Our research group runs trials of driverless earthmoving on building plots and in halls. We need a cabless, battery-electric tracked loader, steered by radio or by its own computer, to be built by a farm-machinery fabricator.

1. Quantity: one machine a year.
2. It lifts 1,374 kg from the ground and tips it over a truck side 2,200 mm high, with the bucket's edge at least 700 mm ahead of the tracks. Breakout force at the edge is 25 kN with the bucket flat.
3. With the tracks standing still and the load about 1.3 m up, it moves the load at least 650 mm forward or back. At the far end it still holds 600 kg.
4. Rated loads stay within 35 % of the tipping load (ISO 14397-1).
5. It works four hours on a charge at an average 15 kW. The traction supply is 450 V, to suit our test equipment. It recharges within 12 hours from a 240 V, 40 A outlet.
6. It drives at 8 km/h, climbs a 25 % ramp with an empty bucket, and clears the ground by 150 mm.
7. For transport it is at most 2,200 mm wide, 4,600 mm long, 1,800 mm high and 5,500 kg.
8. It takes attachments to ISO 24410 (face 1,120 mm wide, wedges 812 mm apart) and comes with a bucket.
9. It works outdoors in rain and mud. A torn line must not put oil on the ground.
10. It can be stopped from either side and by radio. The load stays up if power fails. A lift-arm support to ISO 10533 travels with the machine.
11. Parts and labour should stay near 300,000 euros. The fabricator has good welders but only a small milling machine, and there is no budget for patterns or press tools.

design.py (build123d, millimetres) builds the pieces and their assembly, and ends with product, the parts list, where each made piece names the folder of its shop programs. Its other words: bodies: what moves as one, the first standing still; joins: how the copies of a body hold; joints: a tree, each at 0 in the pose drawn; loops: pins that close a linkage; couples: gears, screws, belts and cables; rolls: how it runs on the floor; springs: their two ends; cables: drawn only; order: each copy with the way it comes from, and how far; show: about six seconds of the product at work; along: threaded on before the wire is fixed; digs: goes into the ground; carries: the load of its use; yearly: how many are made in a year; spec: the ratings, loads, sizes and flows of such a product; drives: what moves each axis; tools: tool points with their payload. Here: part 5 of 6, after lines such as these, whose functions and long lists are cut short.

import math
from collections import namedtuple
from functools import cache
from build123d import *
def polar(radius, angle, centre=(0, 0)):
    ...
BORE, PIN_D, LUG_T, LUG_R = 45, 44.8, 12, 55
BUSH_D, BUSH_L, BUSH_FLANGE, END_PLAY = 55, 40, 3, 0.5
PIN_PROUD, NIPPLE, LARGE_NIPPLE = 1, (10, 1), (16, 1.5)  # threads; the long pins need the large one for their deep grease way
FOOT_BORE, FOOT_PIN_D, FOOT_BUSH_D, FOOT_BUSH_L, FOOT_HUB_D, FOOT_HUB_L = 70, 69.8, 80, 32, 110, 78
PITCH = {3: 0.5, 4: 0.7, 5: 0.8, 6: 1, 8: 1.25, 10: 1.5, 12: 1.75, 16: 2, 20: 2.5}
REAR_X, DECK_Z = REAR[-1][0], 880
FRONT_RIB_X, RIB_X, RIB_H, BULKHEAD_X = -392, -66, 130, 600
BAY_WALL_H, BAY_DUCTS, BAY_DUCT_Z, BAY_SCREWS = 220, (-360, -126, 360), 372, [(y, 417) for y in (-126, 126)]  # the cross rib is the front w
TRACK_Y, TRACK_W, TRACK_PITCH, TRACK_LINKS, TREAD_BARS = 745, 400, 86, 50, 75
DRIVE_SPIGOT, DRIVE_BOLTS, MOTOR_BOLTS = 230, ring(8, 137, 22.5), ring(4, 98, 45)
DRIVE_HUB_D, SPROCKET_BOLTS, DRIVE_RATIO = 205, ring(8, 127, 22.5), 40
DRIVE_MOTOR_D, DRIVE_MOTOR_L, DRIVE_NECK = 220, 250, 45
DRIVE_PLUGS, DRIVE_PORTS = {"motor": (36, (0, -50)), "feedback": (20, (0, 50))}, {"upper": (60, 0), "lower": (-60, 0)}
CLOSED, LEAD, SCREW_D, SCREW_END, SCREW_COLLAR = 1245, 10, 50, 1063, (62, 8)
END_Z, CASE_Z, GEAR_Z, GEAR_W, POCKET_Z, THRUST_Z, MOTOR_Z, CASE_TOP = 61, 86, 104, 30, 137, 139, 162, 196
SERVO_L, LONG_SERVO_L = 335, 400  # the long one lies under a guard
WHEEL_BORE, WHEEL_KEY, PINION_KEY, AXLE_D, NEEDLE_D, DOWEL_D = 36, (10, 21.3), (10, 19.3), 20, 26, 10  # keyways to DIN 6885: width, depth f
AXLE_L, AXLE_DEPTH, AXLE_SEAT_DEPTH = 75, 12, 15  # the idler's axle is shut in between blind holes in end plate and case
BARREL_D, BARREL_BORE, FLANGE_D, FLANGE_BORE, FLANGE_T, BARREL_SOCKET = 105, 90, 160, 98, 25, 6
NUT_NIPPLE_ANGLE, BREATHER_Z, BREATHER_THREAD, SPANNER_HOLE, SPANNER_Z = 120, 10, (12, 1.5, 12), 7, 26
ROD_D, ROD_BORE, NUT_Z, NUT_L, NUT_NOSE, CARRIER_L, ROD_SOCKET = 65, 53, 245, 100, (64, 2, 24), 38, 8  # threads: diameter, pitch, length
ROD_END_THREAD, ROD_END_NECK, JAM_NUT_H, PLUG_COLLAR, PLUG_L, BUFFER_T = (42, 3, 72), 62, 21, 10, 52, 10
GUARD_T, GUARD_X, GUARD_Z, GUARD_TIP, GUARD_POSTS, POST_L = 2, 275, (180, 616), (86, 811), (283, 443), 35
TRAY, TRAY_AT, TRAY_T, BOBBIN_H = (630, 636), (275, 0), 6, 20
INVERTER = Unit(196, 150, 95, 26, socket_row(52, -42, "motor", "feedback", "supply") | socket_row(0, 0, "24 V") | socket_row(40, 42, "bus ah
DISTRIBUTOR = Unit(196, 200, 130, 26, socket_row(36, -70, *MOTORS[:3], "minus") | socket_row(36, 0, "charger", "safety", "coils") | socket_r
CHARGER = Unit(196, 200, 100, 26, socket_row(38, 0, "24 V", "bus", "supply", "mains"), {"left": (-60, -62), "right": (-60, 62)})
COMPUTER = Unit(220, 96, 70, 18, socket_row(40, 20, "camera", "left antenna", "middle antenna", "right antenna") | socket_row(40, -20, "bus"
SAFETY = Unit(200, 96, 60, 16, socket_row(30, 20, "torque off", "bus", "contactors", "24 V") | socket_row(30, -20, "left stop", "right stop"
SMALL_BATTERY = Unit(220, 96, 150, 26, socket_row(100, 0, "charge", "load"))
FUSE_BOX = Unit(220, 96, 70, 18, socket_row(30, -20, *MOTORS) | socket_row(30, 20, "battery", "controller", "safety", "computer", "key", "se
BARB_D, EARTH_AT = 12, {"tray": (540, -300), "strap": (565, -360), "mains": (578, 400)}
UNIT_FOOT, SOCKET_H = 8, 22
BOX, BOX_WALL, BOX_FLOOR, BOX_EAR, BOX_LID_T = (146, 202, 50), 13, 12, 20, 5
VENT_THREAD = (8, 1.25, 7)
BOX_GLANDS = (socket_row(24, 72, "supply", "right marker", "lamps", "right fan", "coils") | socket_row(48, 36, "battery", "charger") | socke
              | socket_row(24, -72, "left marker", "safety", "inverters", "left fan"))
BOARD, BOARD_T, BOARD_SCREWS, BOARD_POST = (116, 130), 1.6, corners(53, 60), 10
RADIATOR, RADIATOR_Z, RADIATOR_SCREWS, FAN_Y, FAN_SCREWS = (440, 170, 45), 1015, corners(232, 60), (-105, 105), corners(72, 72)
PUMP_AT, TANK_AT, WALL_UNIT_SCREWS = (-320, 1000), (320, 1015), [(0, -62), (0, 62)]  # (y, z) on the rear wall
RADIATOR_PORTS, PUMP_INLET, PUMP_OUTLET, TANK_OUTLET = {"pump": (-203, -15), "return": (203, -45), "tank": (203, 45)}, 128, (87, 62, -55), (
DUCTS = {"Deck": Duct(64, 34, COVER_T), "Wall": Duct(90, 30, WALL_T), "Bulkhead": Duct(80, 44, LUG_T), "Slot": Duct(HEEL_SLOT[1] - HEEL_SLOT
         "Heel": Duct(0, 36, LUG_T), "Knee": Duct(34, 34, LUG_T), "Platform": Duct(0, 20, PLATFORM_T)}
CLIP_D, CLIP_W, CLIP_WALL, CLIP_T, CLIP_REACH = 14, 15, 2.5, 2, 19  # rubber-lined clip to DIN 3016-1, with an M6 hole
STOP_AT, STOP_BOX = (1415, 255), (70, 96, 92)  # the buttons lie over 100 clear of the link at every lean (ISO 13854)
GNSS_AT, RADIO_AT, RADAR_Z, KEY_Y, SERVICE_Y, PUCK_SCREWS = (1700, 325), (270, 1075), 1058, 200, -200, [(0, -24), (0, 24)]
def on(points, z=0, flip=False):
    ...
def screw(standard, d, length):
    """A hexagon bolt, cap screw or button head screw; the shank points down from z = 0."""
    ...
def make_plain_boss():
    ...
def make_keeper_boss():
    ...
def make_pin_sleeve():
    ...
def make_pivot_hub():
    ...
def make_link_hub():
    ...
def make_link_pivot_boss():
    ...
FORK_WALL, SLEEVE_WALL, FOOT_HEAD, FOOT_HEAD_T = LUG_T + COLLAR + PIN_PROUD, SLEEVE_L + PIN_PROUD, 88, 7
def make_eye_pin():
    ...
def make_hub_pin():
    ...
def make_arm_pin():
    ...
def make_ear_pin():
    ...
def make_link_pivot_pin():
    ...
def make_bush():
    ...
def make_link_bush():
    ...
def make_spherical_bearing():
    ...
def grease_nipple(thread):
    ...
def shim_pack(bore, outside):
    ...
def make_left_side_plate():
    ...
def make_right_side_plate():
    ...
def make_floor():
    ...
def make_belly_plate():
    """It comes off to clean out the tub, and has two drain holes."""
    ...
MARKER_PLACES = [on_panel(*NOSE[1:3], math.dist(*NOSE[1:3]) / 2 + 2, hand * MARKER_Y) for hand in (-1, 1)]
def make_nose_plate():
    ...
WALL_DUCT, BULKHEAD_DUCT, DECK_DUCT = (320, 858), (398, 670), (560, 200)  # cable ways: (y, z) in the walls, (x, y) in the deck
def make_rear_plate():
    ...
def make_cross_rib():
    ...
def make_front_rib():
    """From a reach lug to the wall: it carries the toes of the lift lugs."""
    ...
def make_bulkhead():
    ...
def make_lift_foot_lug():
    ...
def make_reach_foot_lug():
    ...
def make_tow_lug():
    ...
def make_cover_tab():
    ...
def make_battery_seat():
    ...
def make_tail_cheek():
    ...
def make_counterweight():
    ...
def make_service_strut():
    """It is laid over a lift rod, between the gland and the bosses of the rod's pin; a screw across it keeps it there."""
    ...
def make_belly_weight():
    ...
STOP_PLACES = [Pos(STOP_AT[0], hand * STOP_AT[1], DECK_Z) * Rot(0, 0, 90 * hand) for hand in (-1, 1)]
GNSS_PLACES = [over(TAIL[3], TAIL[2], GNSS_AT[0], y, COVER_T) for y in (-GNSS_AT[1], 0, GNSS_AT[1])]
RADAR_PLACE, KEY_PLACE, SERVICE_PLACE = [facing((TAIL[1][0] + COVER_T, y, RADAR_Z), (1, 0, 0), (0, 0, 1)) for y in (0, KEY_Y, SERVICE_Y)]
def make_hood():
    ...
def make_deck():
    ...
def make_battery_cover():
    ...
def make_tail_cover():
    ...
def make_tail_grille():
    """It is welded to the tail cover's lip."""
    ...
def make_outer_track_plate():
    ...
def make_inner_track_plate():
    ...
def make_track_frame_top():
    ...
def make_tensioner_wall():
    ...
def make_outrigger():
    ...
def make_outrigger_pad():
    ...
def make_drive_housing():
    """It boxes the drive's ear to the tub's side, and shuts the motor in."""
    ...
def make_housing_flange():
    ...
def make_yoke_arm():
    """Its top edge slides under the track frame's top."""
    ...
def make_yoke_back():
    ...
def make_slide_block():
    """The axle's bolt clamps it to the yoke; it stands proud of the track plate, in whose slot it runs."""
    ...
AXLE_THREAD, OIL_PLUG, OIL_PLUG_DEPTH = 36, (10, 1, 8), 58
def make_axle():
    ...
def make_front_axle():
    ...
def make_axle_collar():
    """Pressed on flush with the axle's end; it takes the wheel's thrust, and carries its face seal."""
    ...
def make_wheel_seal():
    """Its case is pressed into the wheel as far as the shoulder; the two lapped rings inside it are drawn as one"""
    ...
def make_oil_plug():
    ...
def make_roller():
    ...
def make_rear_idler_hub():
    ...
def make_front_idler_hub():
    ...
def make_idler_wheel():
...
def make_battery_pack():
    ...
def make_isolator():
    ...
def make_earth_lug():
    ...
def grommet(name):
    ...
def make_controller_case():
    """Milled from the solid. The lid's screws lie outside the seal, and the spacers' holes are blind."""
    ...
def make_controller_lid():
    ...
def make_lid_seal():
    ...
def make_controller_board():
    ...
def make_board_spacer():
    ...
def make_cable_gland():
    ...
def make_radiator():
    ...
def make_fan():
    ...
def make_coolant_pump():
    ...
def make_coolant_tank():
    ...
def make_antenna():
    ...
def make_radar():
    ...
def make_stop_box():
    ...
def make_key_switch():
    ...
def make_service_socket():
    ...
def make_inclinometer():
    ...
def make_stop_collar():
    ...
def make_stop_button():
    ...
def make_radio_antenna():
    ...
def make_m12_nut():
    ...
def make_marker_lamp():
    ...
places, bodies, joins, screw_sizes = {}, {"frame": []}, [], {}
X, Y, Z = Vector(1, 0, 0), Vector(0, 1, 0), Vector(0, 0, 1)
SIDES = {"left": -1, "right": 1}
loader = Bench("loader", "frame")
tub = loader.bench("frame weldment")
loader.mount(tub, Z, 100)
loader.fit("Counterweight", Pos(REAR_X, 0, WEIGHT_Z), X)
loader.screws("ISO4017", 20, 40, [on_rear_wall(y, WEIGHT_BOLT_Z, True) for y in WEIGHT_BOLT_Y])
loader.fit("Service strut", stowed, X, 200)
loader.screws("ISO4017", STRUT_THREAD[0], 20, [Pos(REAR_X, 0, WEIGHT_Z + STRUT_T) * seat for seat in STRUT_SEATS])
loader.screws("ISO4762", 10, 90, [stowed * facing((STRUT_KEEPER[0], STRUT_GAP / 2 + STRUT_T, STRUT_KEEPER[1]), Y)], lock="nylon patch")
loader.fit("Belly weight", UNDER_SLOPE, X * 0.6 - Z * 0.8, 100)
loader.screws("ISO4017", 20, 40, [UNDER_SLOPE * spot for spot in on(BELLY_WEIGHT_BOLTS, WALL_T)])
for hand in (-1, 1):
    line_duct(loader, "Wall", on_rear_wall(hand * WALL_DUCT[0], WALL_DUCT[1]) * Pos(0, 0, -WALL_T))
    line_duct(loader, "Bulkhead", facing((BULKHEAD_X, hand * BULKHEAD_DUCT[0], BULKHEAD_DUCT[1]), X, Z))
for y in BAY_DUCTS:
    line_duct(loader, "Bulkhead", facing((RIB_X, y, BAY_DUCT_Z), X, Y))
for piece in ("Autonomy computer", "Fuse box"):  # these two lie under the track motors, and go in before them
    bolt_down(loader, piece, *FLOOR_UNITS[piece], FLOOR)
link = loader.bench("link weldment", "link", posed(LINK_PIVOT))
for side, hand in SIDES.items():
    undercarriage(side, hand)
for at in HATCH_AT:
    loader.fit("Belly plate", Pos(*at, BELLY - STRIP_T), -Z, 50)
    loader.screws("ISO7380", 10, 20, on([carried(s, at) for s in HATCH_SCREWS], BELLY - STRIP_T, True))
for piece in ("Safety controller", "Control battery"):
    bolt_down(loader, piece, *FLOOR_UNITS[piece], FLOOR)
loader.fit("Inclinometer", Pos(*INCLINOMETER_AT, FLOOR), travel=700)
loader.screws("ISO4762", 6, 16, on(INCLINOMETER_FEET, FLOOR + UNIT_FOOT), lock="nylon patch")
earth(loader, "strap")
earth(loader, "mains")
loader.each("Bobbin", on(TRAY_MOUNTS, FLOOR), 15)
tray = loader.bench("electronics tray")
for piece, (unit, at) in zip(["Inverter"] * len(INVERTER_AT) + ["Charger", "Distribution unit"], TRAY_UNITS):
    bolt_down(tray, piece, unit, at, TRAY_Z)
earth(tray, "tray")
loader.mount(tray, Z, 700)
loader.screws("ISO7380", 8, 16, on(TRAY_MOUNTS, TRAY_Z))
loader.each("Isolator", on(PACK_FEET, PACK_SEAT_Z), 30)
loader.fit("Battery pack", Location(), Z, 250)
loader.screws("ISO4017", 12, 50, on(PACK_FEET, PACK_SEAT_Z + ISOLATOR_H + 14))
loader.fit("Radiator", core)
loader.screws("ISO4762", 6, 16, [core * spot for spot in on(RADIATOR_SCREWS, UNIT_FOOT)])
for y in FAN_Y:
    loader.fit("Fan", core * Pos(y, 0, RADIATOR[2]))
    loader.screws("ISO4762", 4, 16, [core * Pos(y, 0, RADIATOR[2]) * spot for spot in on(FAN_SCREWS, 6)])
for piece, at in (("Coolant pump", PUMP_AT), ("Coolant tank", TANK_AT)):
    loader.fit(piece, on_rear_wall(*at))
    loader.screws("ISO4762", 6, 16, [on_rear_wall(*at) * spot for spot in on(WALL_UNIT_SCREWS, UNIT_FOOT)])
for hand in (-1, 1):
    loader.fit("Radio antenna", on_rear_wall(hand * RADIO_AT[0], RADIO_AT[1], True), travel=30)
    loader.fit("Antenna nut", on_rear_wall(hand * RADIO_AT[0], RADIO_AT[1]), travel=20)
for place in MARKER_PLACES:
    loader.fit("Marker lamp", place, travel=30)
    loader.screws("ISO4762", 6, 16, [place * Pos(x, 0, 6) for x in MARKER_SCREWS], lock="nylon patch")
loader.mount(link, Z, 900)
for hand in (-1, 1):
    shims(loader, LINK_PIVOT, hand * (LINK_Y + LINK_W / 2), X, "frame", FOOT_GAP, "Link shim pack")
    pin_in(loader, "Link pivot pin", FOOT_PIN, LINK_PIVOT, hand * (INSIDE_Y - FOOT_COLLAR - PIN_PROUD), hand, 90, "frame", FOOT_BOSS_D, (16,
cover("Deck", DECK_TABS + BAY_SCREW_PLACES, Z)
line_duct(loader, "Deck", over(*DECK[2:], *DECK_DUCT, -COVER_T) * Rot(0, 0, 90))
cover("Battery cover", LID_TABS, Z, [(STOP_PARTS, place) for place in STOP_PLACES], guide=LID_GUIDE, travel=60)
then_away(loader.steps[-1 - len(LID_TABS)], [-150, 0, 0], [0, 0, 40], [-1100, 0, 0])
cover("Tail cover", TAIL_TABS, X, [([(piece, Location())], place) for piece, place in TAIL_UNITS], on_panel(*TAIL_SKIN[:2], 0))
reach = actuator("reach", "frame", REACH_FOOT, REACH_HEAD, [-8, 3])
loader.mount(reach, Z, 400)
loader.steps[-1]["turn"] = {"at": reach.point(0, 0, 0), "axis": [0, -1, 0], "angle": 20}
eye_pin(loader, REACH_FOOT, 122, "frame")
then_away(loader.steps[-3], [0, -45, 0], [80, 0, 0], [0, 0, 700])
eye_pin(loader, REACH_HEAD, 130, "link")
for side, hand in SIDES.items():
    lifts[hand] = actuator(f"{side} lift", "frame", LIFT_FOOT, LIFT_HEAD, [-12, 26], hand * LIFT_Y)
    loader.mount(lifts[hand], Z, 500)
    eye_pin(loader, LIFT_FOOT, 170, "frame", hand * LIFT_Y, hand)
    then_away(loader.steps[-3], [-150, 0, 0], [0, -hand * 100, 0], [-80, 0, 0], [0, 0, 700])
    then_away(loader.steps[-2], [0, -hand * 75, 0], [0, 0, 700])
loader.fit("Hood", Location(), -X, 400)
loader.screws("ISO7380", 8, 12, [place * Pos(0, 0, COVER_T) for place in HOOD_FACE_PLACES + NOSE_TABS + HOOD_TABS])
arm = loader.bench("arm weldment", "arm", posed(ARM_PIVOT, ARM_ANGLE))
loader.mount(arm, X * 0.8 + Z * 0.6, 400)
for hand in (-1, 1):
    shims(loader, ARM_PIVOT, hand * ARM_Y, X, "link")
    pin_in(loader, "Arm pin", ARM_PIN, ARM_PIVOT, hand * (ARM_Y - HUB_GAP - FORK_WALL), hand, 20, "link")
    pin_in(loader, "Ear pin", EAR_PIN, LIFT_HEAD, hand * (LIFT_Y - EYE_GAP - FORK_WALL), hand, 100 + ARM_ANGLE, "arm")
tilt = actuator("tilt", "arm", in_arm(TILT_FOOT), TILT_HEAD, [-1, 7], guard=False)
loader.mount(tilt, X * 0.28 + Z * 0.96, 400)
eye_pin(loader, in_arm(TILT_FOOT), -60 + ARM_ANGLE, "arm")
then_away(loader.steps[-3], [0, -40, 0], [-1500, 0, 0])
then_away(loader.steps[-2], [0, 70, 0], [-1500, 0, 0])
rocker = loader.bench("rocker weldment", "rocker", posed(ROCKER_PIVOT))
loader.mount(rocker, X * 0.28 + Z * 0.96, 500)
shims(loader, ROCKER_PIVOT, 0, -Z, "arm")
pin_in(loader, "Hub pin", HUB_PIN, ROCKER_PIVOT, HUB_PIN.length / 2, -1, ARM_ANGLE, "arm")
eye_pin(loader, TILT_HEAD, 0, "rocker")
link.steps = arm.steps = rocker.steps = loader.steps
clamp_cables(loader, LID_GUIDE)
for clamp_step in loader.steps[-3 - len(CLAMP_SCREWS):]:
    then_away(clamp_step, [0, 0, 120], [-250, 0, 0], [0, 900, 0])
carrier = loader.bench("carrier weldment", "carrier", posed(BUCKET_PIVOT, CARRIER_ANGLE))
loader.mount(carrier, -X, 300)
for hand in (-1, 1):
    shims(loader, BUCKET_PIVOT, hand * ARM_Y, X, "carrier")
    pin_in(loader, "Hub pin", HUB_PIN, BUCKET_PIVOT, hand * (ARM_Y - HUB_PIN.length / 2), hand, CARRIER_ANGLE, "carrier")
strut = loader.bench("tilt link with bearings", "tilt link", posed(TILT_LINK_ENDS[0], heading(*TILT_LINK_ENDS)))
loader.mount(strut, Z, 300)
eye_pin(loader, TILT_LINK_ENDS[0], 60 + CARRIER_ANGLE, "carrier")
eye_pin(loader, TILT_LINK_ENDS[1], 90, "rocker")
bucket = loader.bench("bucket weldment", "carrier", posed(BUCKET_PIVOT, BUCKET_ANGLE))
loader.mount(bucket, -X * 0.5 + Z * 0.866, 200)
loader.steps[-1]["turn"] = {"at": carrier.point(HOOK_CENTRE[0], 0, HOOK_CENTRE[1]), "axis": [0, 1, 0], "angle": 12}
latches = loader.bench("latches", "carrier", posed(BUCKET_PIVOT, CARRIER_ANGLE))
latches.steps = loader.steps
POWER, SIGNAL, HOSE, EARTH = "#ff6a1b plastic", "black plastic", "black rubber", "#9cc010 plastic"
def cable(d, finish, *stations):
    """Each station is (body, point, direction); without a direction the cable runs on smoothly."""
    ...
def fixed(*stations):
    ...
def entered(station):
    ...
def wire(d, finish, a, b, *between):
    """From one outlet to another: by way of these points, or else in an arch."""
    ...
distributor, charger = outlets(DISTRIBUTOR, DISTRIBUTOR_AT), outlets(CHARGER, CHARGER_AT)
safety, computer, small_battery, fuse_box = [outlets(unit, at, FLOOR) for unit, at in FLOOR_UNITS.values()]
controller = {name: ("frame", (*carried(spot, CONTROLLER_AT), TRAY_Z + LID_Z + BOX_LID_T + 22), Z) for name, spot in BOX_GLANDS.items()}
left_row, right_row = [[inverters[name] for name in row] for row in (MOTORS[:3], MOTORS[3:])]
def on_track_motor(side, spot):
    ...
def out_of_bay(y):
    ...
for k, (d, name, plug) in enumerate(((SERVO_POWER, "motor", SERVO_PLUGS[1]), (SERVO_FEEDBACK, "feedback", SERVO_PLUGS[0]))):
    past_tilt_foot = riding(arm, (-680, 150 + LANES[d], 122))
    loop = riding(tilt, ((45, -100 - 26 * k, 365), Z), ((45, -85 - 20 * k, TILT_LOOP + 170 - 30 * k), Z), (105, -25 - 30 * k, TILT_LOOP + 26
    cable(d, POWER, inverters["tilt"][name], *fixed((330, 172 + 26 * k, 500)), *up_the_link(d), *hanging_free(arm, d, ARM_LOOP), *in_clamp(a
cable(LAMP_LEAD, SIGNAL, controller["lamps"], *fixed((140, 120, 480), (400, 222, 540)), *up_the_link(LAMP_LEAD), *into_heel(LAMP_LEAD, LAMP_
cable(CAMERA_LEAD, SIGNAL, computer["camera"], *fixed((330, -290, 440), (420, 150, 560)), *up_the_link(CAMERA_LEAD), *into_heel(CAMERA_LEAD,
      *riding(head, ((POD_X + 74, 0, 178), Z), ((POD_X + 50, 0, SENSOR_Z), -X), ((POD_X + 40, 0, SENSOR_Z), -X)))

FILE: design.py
def behind(place, straight=8):
    """A lead out of the back of a unit that sits on a plate."""
    inward = (place * Pos(0, 0, -1)).position - place.position
    return fixed((tuple(place.position), inward), (tuple(place.position + inward * straight), inward))


for place, (side, hand) in zip(MARKER_PLACES, SIDES.items()):
    way = fixed((-700, hand * 270, 290), (-420, hand * 310, 365), entered(("frame", *out_of_bay(hand * (BAY_DUCTS[-1] - 42))))[1:], (10, hand * 160, 440))
    cable(5, SIGNAL, *behind(place, 20), *way, entered(controller[f"{side} marker"]))


def beside_pack(hand, k):
    """Forward along the battery's side, through the bulkhead and round the track motor; k is the place in the bundle."""
    y, z = hand * (BULKHEAD_DUCT[0] + 14 * (k % 2) - 7), BULKHEAD_DUCT[1] + 42 - 16 * (k // 2)
    return fixed(((1060, y, z), -X), ((BULKHEAD_X - 6, y, z), -X), (520, y - hand * 60, z - 20))


def from_tail(hand, k):
    y = hand * (WALL_DUCT[0] + 42 - 12 * k)
    return fixed(((REAR_X + 12, y, WALL_DUCT[1]), -X), ((1420, y, WALL_DUCT[1]), -X), ((1290, hand * (BULKHEAD_DUCT[0] + 12), WALL_DUCT[1] - 4), (-1, hand * 0.3, -0.3))) + beside_pack(hand, k)


def to_socket(hand, socket):
    """From that side's bundle: across the bay if need be, along the tray's edge, and down."""
    x, y, _ = socket[1]
    side = math.copysign(1, y)
    crossing = [(520, hand * 150, 600), (500, side * 180, 560)] * (side != hand)
    return [*fixed(*crossing, (470, side * 290, 480), *[(x + 130, side * 300, 450)] * (x < 250), (x + 20, (side * 300 + 2 * y) / 3, 400)), entered(socket)]


for place, (side, hand) in zip(STOP_PLACES, SIDES.items()):
    along_lid = fixed((STOP_AT[0] - 25, hand * (STOP_AT[1] + 25), DECK_Z - 24), (1270, hand * BULKHEAD_DUCT[0], DECK_Z - 30))
    cable(5, SIGNAL, *behind(place, 4), *along_lid, *beside_pack(hand, 0), *to_socket(hand, safety[f"{side} stop"]))
for place, name, hand, k in zip(GNSS_PLACES, ("left", "middle", "right"), (-1, 1, 1), (1, 2, 1)):
    cable(5, SIGNAL, *behind(place), *fixed((1720, hand * 365, 1040), (1620, hand * 375, 945)), *from_tail(hand, k), *to_socket(hand, computer[f"{name} antenna"]))
cable(6, SIGNAL, *behind(RADAR_PLACE), *fixed((1700, -160, 995), (1600, -320, 925)), *from_tail(-1, 2), *to_socket(-1, computer["radar"]))
cable(6, SIGNAL, *behind(KEY_PLACE), *fixed((1690, 235, 985), (1560, 290, 900)), *from_tail(1, 5), *to_socket(1, fuse_box["key"]))
cable(9, SIGNAL, *behind(SERVICE_PLACE), *fixed((1690, -225, 985), (1560, -255, 900)), *from_tail(-1, 7), *to_socket(-1, fuse_box["service"]))
for side, hand in SIDES.items():
    cable(5, SIGNAL, *fixed(((REAR_X + 14, hand * RADIO_AT[0], RADIO_AT[1]), X), (1545, hand * 245, 1020), (1545, hand * 280, 905)), *from_tail(hand, 3), *to_socket(hand, safety[f"{side} radio"]))
    fan = fixed(((REAR_X + RADIATOR[2] + 22, hand * (FAN_Y[1] + 79), RADIATOR_Z + 15), Y * hand), (1560, hand * 238, 970), (1540, hand * 280, 895))
    cable(6, SIGNAL, *fan, *from_tail(hand, 4), *fixed((380, hand * 270, 490)), entered(controller[f"{side} fan"]))
cable(6, SIGNAL, *fixed(((REAR_X + 40, PUMP_AT[0], PUMP_AT[1] - 36), -Z), (1535, -305, 895)), *from_tail(-1, 5), *fixed((380, -260, 490)), entered(controller["pump"]))

# Coolant: pump -> left track motor -> left inverters -> charger -> right inverters -> right track motor -> radiator -> pump; the tank tops up the radiator.
# The pack gives a quarter of its capacity an hour, and sheds its 110 W through its case.
radiator = {name: ("frame", (REAR_X + RADIATOR[2] + SOCKET_H, y, RADIATOR_Z + z), X) for name, (y, z) in RADIATOR_PORTS.items()}
feeds = {"left": fixed(((REAR_X + PUMP_OUTLET[0], *polar(*PUMP_OUTLET[1:], PUMP_AT)), (0, *polar(1, PUMP_OUTLET[2])))), "right": [radiator["return"], *fixed((1590, 235, 950), (1535, 272, 885))]}
for row, (side, hand) in zip((left_row, right_row), SIDES.items()):
    cable(BARB_D, HOSE, *feeds[side], *from_tail(hand, 6), *fixed((460, hand * 262, 620)), entered(on_track_motor(side, DRIVE_PORTS["upper"])))
    wire(BARB_D, HOSE, on_track_motor(side, DRIVE_PORTS["lower"]), row[-1]["behind"], (480, hand * 240, 490))
    for a, b in zip(row, row[1:]):
        wire(BARB_D, HOSE, a["behind"], b["ahead"])
    wire(BARB_D, HOSE, row[0]["ahead"], charger[side])
wire(BARB_D, HOSE, radiator["pump"], ("frame", (REAR_X + PUMP_INLET, *PUMP_AT), X), (1665, -260, PUMP_AT[1]))
wire(BARB_D, HOSE, radiator["tank"], ("frame", (REAR_X + TANK_OUTLET[1], TANK_AT[0], TANK_AT[1] + TANK_OUTLET[0]), X), (1705, 255, 1020))


# ======== Parts list
S355, DC01, WEAR, ALLOY, GEAR_STEEL = "structural steel S355", "steel DC01", "wear steel 450 HB", "alloy steel 42CrMo4", "case-hardening steel 16MnCr5"
BLACK, SLATE, GREY, ORANGE, IRON = "#1e1f22 paint", "#3c3e44 paint", "#bdbab8 paint", "#ee4a1e paint", "#484a53 paint"


def made(material, finish, *names, **more):
    return {name: {"folder": name.lower().replace(" ", "_"), "material": material, "finish": finish, **more} for name in names}


def bought(what, finish, material="steel", **grams):
    """One bought unit; each keyword is a piece of it, with its mass."""
    return {name.replace("_", " "): {"bought": what, "finish": finish, "material": material, "grams": mass} for name, mass in grams.items()}


def thread(d, start, end, male=False, pitch=None):
    return {"male": male, "d": d, "pitch": pitch or PITCH[d], "from": [round(c, 3) for c in start], "to": [round(c, 3) for c in end]}


def tapped_at(d, spots, depth):
    return [thread(d, spot.position, (spot * Pos(0, 0, -depth)).position) for spot in spots]


def axial(size, low, male=False):
    return [thread(size[0], (0, 0, low), (0, 0, low + size[2]), male, size[1])]


pieces = {
    **made(S355, BLACK, "Floor", "Rear plate", "Cross rib", "Front rib", "Bulkhead", "Reach foot lug", "Lift foot lug", "Link pivot boss", "Tow lug", "Tail cheek", "Battery seat", "Cover tab", "Belly plate", "Tray"),
    **made(S355, SLATE, "Left side plate", "Right side plate", "Nose plate"),
    **made("mild steel S235", BLACK, "Counterweight", "Belly weight"),
    **made(S355, "#c0281e paint", "Service strut"),
    **made(DC01, SLATE, "Hood", "Actuator guard"),
    **made(DC01, BLACK, "Deck", "Battery cover", "Tail cover", "Tail grille", "Guard stay", "Clamp cover"),
    **made(S355, BLACK, "Inner track plate", "Track frame top", "Tensioner wall", "Outrigger", "Outrigger pad", "Drive housing", "Housing flange", "Yoke back", "Yoke arm", "Slide block", "Idler wheel", "Front idler hub", "Rear idler hub"),
    **made(S355, SLATE, "Outer track plate"),
    **made(ALLOY, BLACK, "Sprocket", "Roller"),
    **made(ALLOY, "steel", "Axle", "Front axle", "Axle collar", "Eye pin", "Hub pin", "Arm pin", "Ear pin", "Link pivot pin", "Latch wedge"),
    **made(S355, ORANGE, "Link tube", "Reach lug", "Link fork lug", "Link plate", "Link front strip", "Link rear strip", "Link hub"),
    **made(S355, GREY, "Arm tube", "Tilt foot lug", "Lift lug", "Arm beam", "Knee plate", "Inner heel plate", "Outer heel plate", "Pivot hub", "Leg top strip", "Leg under strip", "Heel top strip", "Heel under strip",
           "Head tube", "Rocker lug", "Rocker plate", "Lamp platform", "Tilt link", "Plain boss", "Keeper boss", "Pin sleeve", "Cable guide", "Clip post", "Long clip post"),
    **made(S355, BLACK, "Latch handle", "Latch rest", "Stop pad", "Carrier tube", "Carrier lug", "Carrier plate", "Carrier rib", "Lower latch guide", "Upper latch guide"),
    **made("spring steel", "steel", "Latch spring"),
    **made(S355, IRON, "Bucket shell", "Liner rib", "Bucket brow", "Bucket side", "Side bar", "Bucket step", "Bucket lip", "Lip cheek", "Bucket shelf"),
    **made(WEAR, IRON, "Cutting edge", "Corner cutter", "Wear strip", "Bucket liner"),
    **made("PA12", "#8d9099 paint", "Left lamp shell", "Right lamp shell"),
    **made("PA12", BLACK, "Cable clamp"),
    **made("aluminium 5052-H32", GREY, "Lamp bezel"),
    **made("acrylic", "#6fb4ff plastic", "Lamp lens"),
    **made("aluminium 7075-T6", BLACK, "Gear case"),
    **made(S355, BLACK, "End plate", "Foot eye", "Bearing retainer", "Barrel flange", "Barrel", "Gland"),
    **made(S355, "steel", "Nut carrier", "Rod plug", "Reach stop tube", "Tilt stop tube"),
    **made(S355, "chrome", "Actuator rod"),
    **made(GEAR_STEEL, "steel", "Screw gear", "Idler gear", "Motor pinion"),
    **made("aluminium 6061-T6", "aluminium", "Controller case", "Controller lid"),
    **made("phosphor bronze", "bronze", "Nut key"),
    **made("FR4", "green", "Controller board"),
    **bought(f"rubber track {TRACK_W} x {TRACK_PITCH} x {TRACK_LINKS}, steel cords and cores", "#2b2b2a rubber", "rubber", Track=215000),
    **bought(f"planetary final drive gearbox {DRIVE_RATIO} : 1, 6 kN m, tapered roller hub bearings, face seal", SLATE, Reducer_spindle=27000, Reducer_hub=40000, Reducer_sun=3500),
    **bought("permanent magnet traction motor 400 V 31 kW, liquid cooled, 60 N m rated, 150 N m peak, 5000 rpm, with resolver and 150 N m spring brake", BLACK, Drive_motor=34000, Drive_rotor=16000),
    **bought("track tensioner, grease cylinder of 70 stroke with side valve, and recoil spring of 60 kN preload and 20 travel", BLACK, Tensioner=15000),
    **bought("servo motor 400 V 14 kW, 44 N m rated (S3), 90 N m peak, 3000 rpm, IP67, flange F165, with multi-turn absolute encoder, thermistor and 80 N m spring brake", BLACK, Servo_motor=19500, Servo_rotor=10000),
    **bought("servo motor 400 V 20 kW, 65 N m rated (S3), 130 N m peak, 3000 rpm, IP67, flange F165, with multi-turn absolute encoder, thermistor and 80 N m spring brake", BLACK, Long_servo_motor=24000, Long_servo_rotor=13000),
    **bought(f"high-load ball screw {SCREW_D} x {LEAD}, 166 kN dynamic, 435 kN static, with keyed nut and guide rings, ends machined", "steel", Ball_screw=14200, Ball_nut=2800),
    **bought("double-direction roller thrust bearing ZARN50110, 50 x 110 x 82, 172 kN dynamic, 480 kN static", "steel", Thrust_outer_ring=1200, Thrust_inner_ring=2100),
    **bought("parallel key DIN 6885 A 10 x 8 x 32", "steel", Screw_key=19),
    **bought("thin hexagon nut ISO 8675 M33 x 2, class 05, with thread lock", "steel", Lock_nut=170),
    **bought("hardened and ground dowel pin ISO 8734 A, 20 m6 x 75", "steel", Idler_axle=184),
    **bought("thin hexagon nut ISO 8675 M42 x 3, class 05", "zinc steel", Jam_nut=370),
    **bought("breather filter M12 x 1.5, 10 um, 100 l/min, with splash cap and thread sealant", "zinc steel", Breather=35),
    **bought("membrane vent M8 x 1.25, IP67, with thread sealant", "stainless steel", "stainless steel 316", Vent=8),
    **bought("needle bearing HK2030, 20 x 26 x 30", "steel", Needle_bearing=35),
    **bought("plain bearing bush 65 x 72 x 40", "bronze", "bronze", Rod_guide=260),
    **bought("rod scraper seal with inner sealing lip, 65 x 77 x 10", "black rubber", "rubber NBR", Rod_scraper=16),
    **bought("polyurethane buffer ring 88 x 72 x 10", "#d9a520 plastic", "TPU", Stroke_buffer=24),
    **bought("rod end 45 with spherical plain bearing, M42 x 3", "zinc steel", Rod_end=2300),
    **bought("spherical plain bearing GE45ES-2RS, 45 x 68 x 32", "steel", Spherical_bearing=410),
    **bought("flanged bronze bush 45 x 55 x 40 with grease pockets and dirt seal", "bronze", "bronze", Bush=310),
    **bought("flanged bronze bush 70 x 80 x 32 with grease pockets and dirt seal", "bronze", "bronze", Link_bush=390),
    **bought("flanged lead-bronze bush 45 x 55 x 40 with oil grooves, for track rollers", "bronze", "bronze", Wheel_bush=310),
    **bought("unitised metal face seal 65 x 90 x 13", "steel", Wheel_seal=170),
    **bought("screw plug DIN 906 M10 x 1, with thread sealant", "zinc steel", Oil_plug=4),
    **bought("shim washers 45 x 65, hardened, a pack of 0 to 6 mm", "steel", Shim_pack=41),
    **bought("shim washers 70 x 88, hardened, a pack of 0 to 6 mm", "steel", Link_shim_pack=53),
    **bought("grease nipple DIN 71412 M10 x 1", "zinc steel", Grease_nipple=8),
    **bought("grease nipple DIN 71412 M16 x 1.5", "zinc steel", Large_grease_nipple=18),
    **bought("hexagon spacer M8 x 35, male and female", "zinc steel", Guard_post=38),
    **bought("hexagon spacer M3 x 10, male and female", "brass", "brass", Board_spacer=2),
    **bought("ball knob DIN 319, 32, M10 steel insert with thread lock", "black plastic", "bakelite", Latch_knob=22),
    **bought("lithium-ion battery pack 450 V 138 Ah, 62 kWh, with BMS, thermistors, 400 A fuse, service disconnect and charge inlet", BLACK, "aluminium", Battery_pack=550000),
    **bought("control battery 24 V 12 Ah, LiFePO4 with BMS, thermistor and 40 A fuse", "black plastic", "ABS", Control_battery=3600),
    **bought("sealed fuse box 24 V 40 A, with main relay and ten fused outlets", "black plastic", "PA6", Fuse_box=900),
    **bought("key switch 24 V 10 A, IP67, in its box", "black plastic", "PA6", Key_switch=140),
    **bought("service and jump socket 24 V 40 A, with cap", "black plastic", "PA6", Service_socket=120),
    **bought("two-axis inclinometer 24 V, two channels, CAN", BLACK, "aluminium", Inclinometer=220),
    **bought("inverter 450 V 120 A, liquid cooled, with 24 V inlet, CAN, resolver and encoder input, brake output and safe torque off", "aluminium", "aluminium", Inverter=4200),
    **bought("on-board charger 240 V 6.6 kW with 24 V 1.5 kW converter, liquid cooled", "aluminium", "aluminium", Charger=6000),
    **bought("power distribution unit 450 V 300 A: fuses, two contactors, precharge, insulation monitor", "aluminium", "aluminium", Distribution_unit=6500),
    **bought("autonomy computer 24 V 60 W with satellite and cellular receivers", BLACK, "aluminium", Autonomy_computer=2200),
    **bought("two-channel safety controller 24 V with radio stop receiver", "#e0b010 plastic", "PA6", Safety_controller=900),
    **bought("rubber bobbin mount 30 x 20, M8", "black rubber", "steel", Bobbin=45),
    **bought("isolator washer 52 x 13 x 14, laminated", "black plastic", "phenolic laminate", Isolator=40),
    **bought("radiator 440 x 170 x 45", BLACK, "aluminium", Radiator=2400),
    **bought("fan 24 V 40 W, 160 x 40", "black plastic", "PA6", Fan=520),
    **bought("coolant pump 24 V 60 W", "black plastic", "PA6", Coolant_pump=900),
    **bought("coolant tank 1 l", "white plastic", "PP", Coolant_tank=1200),
    **bought("satellite and cellular antenna", "#d8d8d8 plastic", "ASA", Antenna=260),
    **bought("radio antenna 2.4 GHz, M12 stud", "#d8d8d8 plastic", "ASA", Radio_antenna=60),
    **bought("obstacle radar sensor 77 GHz 24 V", "black plastic", "PBT-GF30", Radar=280),
    **bought("emergency stop button, two channels, in its box", "black plastic", "PC", Stop_box=380, Stop_collar=60, Stop_button=30),
    **bought("LED lamp 24 V 18 W, blue", "#cfe6ff plastic", "PC", Head_lamp=260),
    **bought("LED strip lamp 24 V 3 W, blue", "#3d9bff plastic", "PC", Side_lamp=70),
    **bought("LED marker lamp 24 V 2 W", "white plastic", "PC", Marker_lamp=55),
    **bought("wide-angle camera 190 degrees, 4 W, IP69, with a ring of status lights", "white plastic", "PC", Camera=90),
    **bought("O-ring 185 x 2.5", "black rubber", "rubber NBR", Lid_seal=4),
    **bought("tubular cable lug 16 mm2, M6, tinned", "tin", "copper", Earth_lug=7),
    **bought(f"rubber-lined P-clip DIN 3016-1, {CLIP_D} x {CLIP_W}, M6", "zinc steel", Cable_clip=12),
    **{f"{name} grommet": {"bought": f"edge protector strip for {way.plate} mm plate, cut to length", "finish": "black rubber", "material": "rubber EPDM"} for name, way in DUCTS.items()},
    "Antenna nut": {"bought": "ISO4032 M12"}, "Cutter nut": {"bought": "ISO4032 M12"}, "Cable gland": {"bought": "GLAND M12"},
    "Insert M4": {"bought": "INSERT M4x8"}, "Insert M6": {"bought": "INSERT M6x12"}, "Case dowel": {"bought": "ISO2338 10x28"},
    **{name: {"bought": standard} for name, standard in screw_sizes.items()},
}
for colour, finish, names in (("Black", BLACK, ("Plain boss", "Keeper boss", "Cable guide")), ("Orange", ORANGE, ("Plain boss", "Keeper boss", "Pin sleeve", "Cable guide"))):
    pieces.update({f"{colour} {name.lower()}": {**pieces[name], "finish": finish} for name in names})

pieces["Stop collar"]["finish"], pieces["Stop button"]["finish"] = "#f2c500 plastic", "#d01818 plastic"
for name, threads in {
    "Reducer spindle": tapped_at(16, on(DRIVE_BOLTS, 0, True), 26) + tapped_at(12, on(MOTOR_BOLTS, -DRIVE_NECK, True), 30),
    "Reducer hub": tapped_at(16, on(SPROCKET_BOLTS, SPROCKET_SEAT), 24),
    "Long servo motor": tapped_at(8, POST_SEATS, 16) + tapped_at(6, STAY_SEATS, 16),
    "Ball screw": axial((*LOCK_NUT[:2], LOCK_NUT[2] + 1), GEAR_Z - LOCK_NUT[2], True), "Lock nut": axial(LOCK_NUT, 0),
    "Ball nut": axial(NUT_NOSE, NUT_L, True), "Nut carrier": axial((*NUT_NOSE[:2], CARRIER_L - ROD_SOCKET), 0),
    "Rod end": axial(ROD_END_THREAD, -ROD_END_NECK - ROD_END_THREAD[2], True), "Rod plug": axial((*ROD_END_THREAD[:2], PLUG_L), -PLUG_L),
    "Jam nut": axial((*ROD_END_THREAD[:2], JAM_NUT_H), 0), "Vent": axial(VENT_THREAD, -VENT_THREAD[2], True),
    "Barrel": [thread(NIPPLE[0], NUT_NIPPLE.position, (NUT_NIPPLE * Pos(0, 0, (BARREL_BORE - BARREL_D) / 2)).position, pitch=NIPPLE[1])],
    "Barrel flange": [thread(BREATHER_THREAD[0], BREATHER_SEAT.position, (BREATHER_SEAT * Pos(0, 0, -BREATHER_THREAD[2])).position, pitch=BREATHER_THREAD[1])],
    "Breather": axial((*BREATHER_THREAD[:2], BREATHER_THREAD[2] - 3), 3 - BREATHER_THREAD[2], True), "Oil plug": axial(OIL_PLUG, -OIL_PLUG[2], True),
    "Grease nipple": axial((*NIPPLE, 6), -6, True), "Large grease nipple": axial((*LARGE_NIPPLE, 6), -6, True),
    "Latch wedge": axial((*KNOB_THREAD[:2], KNOB_THREAD[2] - WEDGE_RELIEF_L), LATCH_TOP + WEDGE_RELIEF_L, True), "Latch knob": axial((*KNOB_THREAD[:2], 19), 0),
    "Guard post": axial((8, 1.25, 12), -12, True) + axial((8, 1.25, 18), POST_L - 18), "Board spacer": axial((3, 0.5, 5), -5, True) + axial((3, 0.5, 7), BOARD_POST - 7),
    "Bobbin": axial((8, 1.25, 10), -10, True) + axial((8, 1.25, 12), BOBBIN_H - 12), "Radio antenna": axial((12, 1.75, 24), -24, True),
    "Controller lid": [thread(12, (*at, 0), (*at, BOX_LID_T), pitch=1.5) for at in BOX_GLANDS.values()],
    "Radiator": tapped_at(4, on([(y + a, b) for y in FAN_Y for a, b in FAN_SCREWS], RADIATOR[2]), 12),
    **{name: tapped_at(6, on(PUCK_SCREWS, 0, True), 14) for name in ("Antenna", "Radar", "Stop box", "Key switch", "Service socket")},
}.items():
    pieces[name]["threads"] = threads


def copies(piece, shape):
    return [place * shape for place in places[piece]]


if __name__ == "__main__":
    assembly = Compound(children=[
        *copies("Floor", make_floor()),  # Floor
        *copies("Left side plate", make_left_side_plate()),  # Left side plate
        *copies("Right side plate", make_right_side_plate()),  # Right side plate
        *copies("Rear plate", make_rear_plate()),  # Rear plate
        *copies("Cross rib", make_cross_rib()),  # Cross rib
        *copies("Bulkhead", make_bulkhead()),  # Bulkhead
        *copies("Reach foot lug", make_reach_foot_lug()),  # Reach foot lug
        *copies("Black plain boss", make_plain_boss()),  # Black plain boss
        *copies("Black keeper boss", make_keeper_boss()),  # Black keeper boss
        *copies("Front rib", make_front_rib()),  # Front rib
        *copies("Lift foot lug", make_lift_foot_lug()),  # Lift foot lug
        *copies("Link pivot boss", make_link_pivot_boss()),  # Link pivot boss
        *copies("Nose plate", make_nose_plate()),  # Nose plate
        *copies("Tow lug", make_tow_lug()),  # Tow lug
        *copies("Tail cheek", make_tail_cheek()),  # Tail cheek
        *copies("Battery seat", make_battery_seat()),  # Battery seat
        *copies("Cover tab", make_cover_tab()),  # Cover tab
        *copies("Counterweight", make_counterweight()),  # Counterweight
        *copies("Service strut", make_service_strut()),  # Service strut
        *copies("Belly weight", make_belly_weight()),  # Belly weight
        *copies("Wall grommet", grommet("Wall")),  # Wall grommet
        *copies("Bulkhead grommet", grommet("Bulkhead")),  # Bulkhead grommet
        *copies("Link tube", make_link_tube()),  # Link tube
        *copies("Reach lug", make_reach_lug()),  # Reach lug
        *copies("Orange plain boss", make_plain_boss()),  # Orange plain boss
        *copies("Orange keeper boss", make_keeper_boss()),  # Orange keeper boss
        *copies("Orange cable guide", make_cable_guide()),  # Orange cable guide
        *copies("Link fork lug", make_link_fork_lug()),  # Link fork lug
        *copies("Link plate", make_link_plate()),  # Link plate
        *copies("Link front strip", make_link_front_strip()),  # Link front strip
        *copies("Link rear strip", make_link_rear_strip()),  # Link rear strip
        *copies("Orange pin sleeve", make_pin_sleeve()),  # Orange pin sleeve
        *copies("Link hub", make_link_hub()),  # Link hub
        *copies("Link bush", make_link_bush()),  # Link bush
        *copies("Cable clamp", make_cable_clamp()),  # Cable clamp
        *copies("Clamp cover", make_clamp_cover()),  # Clamp cover
        *copies("Inner track plate", make_inner_track_plate()),  # Inner track plate
        *copies("Track frame top", make_track_frame_top()),  # Track frame top
        *copies("Tensioner wall", make_tensioner_wall()),  # Tensioner wall
        *copies("Outer track plate", make_outer_track_plate()),  # Outer track plate
        *copies("Outrigger", make_outrigger()),  # Outrigger
        *copies("Outrigger pad", make_outrigger_pad()),  # Outrigger pad
        *copies("Drive housing", make_drive_housing()),  # Drive housing
        *copies("Housing flange", make_housing_flange()),  # Housing flange
        *copies("Tensioner", make_tensioner()),  # Tensioner
        *copies("Yoke back", make_yoke_back()),  # Yoke back
        *copies("Yoke arm", make_yoke_arm()),  # Yoke arm
        *copies("Front idler hub", make_front_idler_hub()),  # Front idler hub
        *copies("Idler wheel", make_idler_wheel()),  # Idler wheel
        *copies("Bush", make_bush()),  # Bush
        *copies("Front axle", make_front_axle()),  # Front axle
        *copies("Wheel bush", make_bush()),  # Wheel bush
        *copies("Axle collar", make_axle_collar()),  # Axle collar
        *copies("Wheel seal", make_wheel_seal()),  # Wheel seal
        *copies("Oil plug", make_oil_plug()),  # Oil plug
        *copies("Slide block", make_slide_block()),  # Slide block
        *copies("Rear idler hub", make_rear_idler_hub()),  # Rear idler hub
        *copies("Axle", make_axle()),  # Axle
        *copies("Roller", make_roller()),  # Roller
        *copies("Reducer spindle", make_reducer_spindle()),  # Reducer spindle
        *copies("Reducer hub", make_reducer_hub()),  # Reducer hub
        *copies("Reducer sun", make_reducer_sun()),  # Reducer sun
        *copies("Drive motor", make_drive_motor()),  # Drive motor
        *copies("Drive rotor", make_drive_rotor()),  # Drive rotor
        *copies("Sprocket", make_sprocket()),  # Sprocket
        *copies("Track", make_track()),  # Track
        *copies("Belly plate", make_belly_plate()),  # Belly plate
        *copies("Autonomy computer", sealed_unit(COMPUTER)),  # Autonomy computer
        *copies("Control battery", sealed_unit(SMALL_BATTERY)),  # Control battery
        *copies("Safety controller", sealed_unit(SAFETY)),  # Safety controller
        *copies("Fuse box", sealed_unit(FUSE_BOX)),  # Fuse box
        *copies("Inclinometer", make_inclinometer()),  # Inclinometer
        *copies("Earth lug", make_earth_lug()),  # Earth lug
        *copies("Bobbin", make_bobbin()),  # Bobbin
        *copies("Tray", make_tray()),  # Tray
        *copies("Inverter", sealed_unit(INVERTER)),  # Inverter
        *copies("Charger", sealed_unit(CHARGER)),  # Charger
        *copies("Distribution unit", sealed_unit(DISTRIBUTOR)),  # Distribution unit
        *copies("Controller case", make_controller_case()),  # Controller case
        *copies("Board spacer", make_board_spacer()),  # Board spacer
        *copies("Controller board", make_controller_board()),  # Controller board
        *copies("Lid seal", make_lid_seal()),  # Lid seal
        *copies("Controller lid", make_controller_lid()),  # Controller lid
        *copies("Cable gland", make_cable_gland()),  # Cable gland
        *copies("Vent", make_vent()),  # Vent
        *copies("Isolator", make_isolator()),  # Isolator
        *copies("Battery pack", make_battery_pack()),  # Battery pack
        *copies("Radiator", make_radiator()),  # Radiator
        *copies("Fan", make_fan()),  # Fan
        *copies("Coolant pump", make_coolant_pump()),  # Coolant pump
        *copies("Coolant tank", make_coolant_tank()),  # Coolant tank
        *copies("Radio antenna", make_radio_antenna()),  # Radio antenna
        *copies("Antenna nut", make_m12_nut()),  # Antenna nut
        *copies("Marker lamp", make_marker_lamp()),  # Marker lamp
        *copies("Link pivot pin", make_link_pivot_pin()),  # Link pivot pin
        *copies("Grease nipple", grease_nipple(NIPPLE)),  # Grease nipple
        *copies("Large grease nipple", grease_nipple(LARGE_NIPPLE)),  # Large grease nipple
        *copies("Shim pack", shim_pack(BORE, BUSH_D + 10)),  # Shim pack
        *copies("Link shim pack", shim_pack(FOOT_BORE, FOOT_HEAD)),  # Link shim pack
        *copies("Deck", make_deck()),  # Deck
        *copies("Deck grommet", grommet("Deck")),  # Deck grommet
        *copies("Battery cover", make_battery_cover()),  # Battery cover
        *copies("Black cable guide", make_cable_guide()),  # Black cable guide
        *copies("Stop box", make_stop_box()),  # Stop box
        *copies("Stop collar", make_stop_collar()),  # Stop collar
        *copies("Stop button", make_stop_button()),  # Stop button
        *copies("Tail cover", make_tail_cover()),  # Tail cover
        *copies("Tail grille", make_tail_grille()),  # Tail grille
        *copies("Antenna", make_antenna()),  # Antenna
        *copies("Radar", make_radar()),  # Radar
        *copies("Key switch", make_key_switch()),  # Key switch
        *copies("Service socket", make_service_socket()),  # Service socket
        *copies("Gear case", make_gear_case()),  # Gear case
        *copies("Thrust outer ring", make_thrust_outer_ring()),  # Thrust outer ring
        *copies("Thrust inner ring", make_thrust_inner_ring()),  # Thrust inner ring
        *copies("Ball screw", make_ball_screw()),  # Ball screw
        *copies("Ball nut", make_ball_nut()),  # Ball nut
        *copies("Nut carrier", make_nut_carrier()),  # Nut carrier
        *copies("Actuator rod", make_actuator_rod()),  # Actuator rod
        *copies("Rod plug", make_rod_plug()),  # Rod plug
        *copies("Barrel flange", make_barrel_flange()),  # Barrel flange
        *copies("Barrel", make_barrel()),  # Barrel
        *copies("Gland", make_gland()),  # Gland
        *copies("Rod guide", make_rod_guide()),  # Rod guide
        *copies("Rod scraper", make_rod_scraper()),  # Rod scraper
        *copies("Stroke buffer", make_stroke_buffer()),  # Stroke buffer
        *copies("Reach stop tube", make_reach_stop_tube()),  # Reach stop tube
        *copies("Tilt stop tube", make_tilt_stop_tube()),  # Tilt stop tube
        *copies("Bearing retainer", make_bearing_retainer()),  # Bearing retainer
        *copies("Nut key", make_nut_key()),  # Nut key
        *copies("Rod end", make_rod_end()),  # Rod end
        *copies("Jam nut", make_jam_nut()),  # Jam nut
        *copies("Breather", make_breather()),  # Breather
        *copies("Screw key", make_screw_key()),  # Screw key
        *copies("Screw gear", make_screw_gear()),  # Screw gear
        *copies("Lock nut", make_lock_nut()),  # Lock nut
        *copies("Long servo motor", servo_motor(LONG_SERVO_L, True)),  # Long servo motor
        *copies("Long servo rotor", servo_rotor(LONG_SERVO_L)),  # Long servo rotor
        *copies("Motor pinion", make_motor_pinion()),  # Motor pinion
        *copies("Idler axle", dowel(AXLE_D, AXLE_L)),  # Idler axle
        *copies("Case dowel", dowel(DOWEL_D, 28)),  # Case dowel
        *copies("Idler gear", make_idler_gear()),  # Idler gear
        *copies("Needle bearing", make_needle_bearing()),  # Needle bearing
        *copies("End plate", make_end_plate()),  # End plate
        *copies("Foot eye", make_foot_eye()),  # Foot eye
        *copies("Spherical bearing", make_spherical_bearing()),  # Spherical bearing
        *copies("Guard post", make_guard_post()),  # Guard post
        *copies("Guard stay", make_guard_stay()),  # Guard stay
        *copies("Actuator guard", make_actuator_guard()),  # Actuator guard
        *copies("Eye pin", make_eye_pin()),  # Eye pin
        *copies("Hood", make_hood()),  # Hood
        *copies("Arm tube", make_arm_tube()),  # Arm tube
        *copies("Tilt foot lug", make_tilt_foot_lug()),  # Tilt foot lug
        *copies("Plain boss", make_plain_boss()),  # Plain boss
        *copies("Keeper boss", make_keeper_boss()),  # Keeper boss
        *copies("Lift lug", make_lift_lug()),  # Lift lug
        *copies("Cable guide", make_cable_guide()),  # Cable guide
        *copies("Clip post", make_clip_post()),  # Clip post
        *copies("Long clip post", make_long_clip_post()),  # Long clip post
        *copies("Cable clip", make_cable_clip()),  # Cable clip
        *copies("Arm beam", make_arm_beam()),  # Arm beam
        *copies("Knee plate", make_knee_plate()),  # Knee plate
        *copies("Inner heel plate", make_inner_heel_plate()),  # Inner heel plate
        *copies("Pivot hub", make_pivot_hub()),  # Pivot hub
        *copies("Leg top strip", make_leg_top_strip()),  # Leg top strip
        *copies("Leg under strip", make_leg_under_strip()),  # Leg under strip
        *copies("Heel top strip", make_heel_top_strip()),  # Heel top strip
        *copies("Heel under strip", make_heel_under_strip()),  # Heel under strip
        *copies("Outer heel plate", make_outer_heel_plate()),  # Outer heel plate
        *copies("Pin sleeve", make_pin_sleeve()),  # Pin sleeve
        *copies("Head tube", make_head_tube()),  # Head tube
        *copies("Rocker lug", make_rocker_lug()),  # Rocker lug
        *copies("Side lamp", make_side_lamp()),  # Side lamp
        *copies("Heel grommet", grommet("Heel")),  # Heel grommet
        *copies("Knee grommet", grommet("Knee")),  # Knee grommet
        *copies("Slot grommet", grommet("Slot")),  # Slot grommet
        *copies("Arm pin", make_arm_pin()),  # Arm pin
        *copies("Ear pin", make_ear_pin()),  # Ear pin
        *copies("Servo motor", servo_motor(SERVO_L, False)),  # Servo motor
        *copies("Servo rotor", servo_rotor(SERVO_L)),  # Servo rotor
        *copies("Rocker plate", make_rocker_plate()),  # Rocker plate
        *copies("Lamp platform", make_lamp_platform()),  # Lamp platform
        *copies("Platform grommet", grommet("Platform")),  # Platform grommet
        *copies("Left lamp shell", make_left_lamp_shell()),  # Left lamp shell
        *copies("Insert M4", insert(4)),  # Insert M4
        *copies("Insert M6", insert(6)),  # Insert M6
        *copies("Head lamp", make_head_lamp()),  # Head lamp
        *copies("Lamp lens", make_lamp_lens()),  # Lamp lens
        *copies("Lamp bezel", make_lamp_bezel()),  # Lamp bezel
        *copies("Camera", make_camera()),  # Camera
        *copies("Right lamp shell", make_right_lamp_shell()),  # Right lamp shell
        *copies("Hub pin", make_hub_pin()),  # Hub pin
        *copies("Carrier tube", make_carrier_tube()),  # Carrier tube
        *copies("Carrier lug", make_carrier_lug()),  # Carrier lug
        *copies("Carrier plate", make_carrier_plate()),  # Carrier plate
        *copies("Lower latch guide", make_lower_latch_guide()),  # Lower latch guide
        *copies("Upper latch guide", make_upper_latch_guide()),  # Upper latch guide
        *copies("Latch rest", make_latch_rest()),  # Latch rest
        *copies("Carrier rib", make_carrier_rib()),  # Carrier rib
        *copies("Stop pad", make_stop_pad()),  # Stop pad
        *copies("Tilt link", make_tilt_link()),  # Tilt link
        *copies("Bucket shell", make_bucket_shell()),  # Bucket shell
        *copies("Bucket brow", make_bucket_brow()),  # Bucket brow
        *copies("Cutting edge", make_cutting_edge()),  # Cutting edge
        *copies("Liner rib", make_liner_rib()),  # Liner rib
        *copies("Bucket liner", make_bucket_liner()),  # Bucket liner
        *copies("Bucket side", make_bucket_side()),  # Bucket side
        *copies("Side bar", make_side_bar()),  # Side bar
        *copies("Corner cutter", make_corner_cutter()),  # Corner cutter
        *copies("Hexagon bolt M12x35 with thread lock", screw("ISO4017", 12, 35)),  # Hexagon bolt M12x35 with thread lock
        *copies("Cutter nut", make_m12_nut()),  # Cutter nut
        *copies("Wear strip", make_wear_strip()),  # Wear strip
        *copies("Bucket step", make_bucket_step()),  # Bucket step
        *copies("Lip cheek", make_lip_cheek()),  # Lip cheek
        *copies("Bucket lip", make_bucket_lip()),  # Bucket lip
        *copies("Bucket shelf", make_bucket_shelf()),  # Bucket shelf
        *copies("Latch spring", make_latch_spring()),  # Latch spring
        *copies("Latch wedge", make_latch_wedge()),  # Latch wedge
        *copies("Latch handle", make_latch_handle()),  # Latch handle
        *copies("Latch knob", make_latch_knob()),  # Latch knob
        *copies("Button screw M4x16 with nylon patch", screw("ISO7380", 4, 16)),  # Button screw M4x16 with nylon patch
        *copies("Button screw M6x16 with nylon patch", screw("ISO7380", 6, 16)),  # Button screw M6x16 with nylon patch
        *copies("Button screw M8x12 with thread lock", screw("ISO7380", 8, 12)),  # Button screw M8x12 with thread lock
        *copies("Button screw M8x16 with thread lock", screw("ISO7380", 8, 16)),  # Button screw M8x16 with thread lock
        *copies("Button screw M10x20 with thread lock", screw("ISO7380", 10, 20)),  # Button screw M10x20 with thread lock
        *copies("Cap screw M3x6 with thread lock", screw("ISO4762", 3, 6)),  # Cap screw M3x6 with thread lock
        *copies("Cap screw M4x12 with nylon patch", screw("ISO4762", 4, 12)),  # Cap screw M4x12 with nylon patch
        *copies("Cap screw M4x12 with thread lock", screw("ISO4762", 4, 12)),  # Cap screw M4x12 with thread lock
        *copies("Cap screw M4x16 with thread lock", screw("ISO4762", 4, 16)),  # Cap screw M4x16 with thread lock
        *copies("Cap screw M6x10 with thread lock", screw("ISO4762", 6, 10)),  # Cap screw M6x10 with thread lock
        *copies("Cap screw M6x12 with nylon patch", screw("ISO4762", 6, 12)),  # Cap screw M6x12 with nylon patch
        *copies("Cap screw M6x16 with nylon patch", screw("ISO4762", 6, 16)),  # Cap screw M6x16 with nylon patch
        *copies("Cap screw M6x16 with thread lock", screw("ISO4762", 6, 16)),  # Cap screw M6x16 with thread lock
        *copies("Cap screw M6x20 with thread lock", screw("ISO4762", 6, 20)),  # Cap screw M6x20 with thread lock
        *copies("Cap screw M6x50 with nylon patch", screw("ISO4762", 6, 50)),  # Cap screw M6x50 with nylon patch
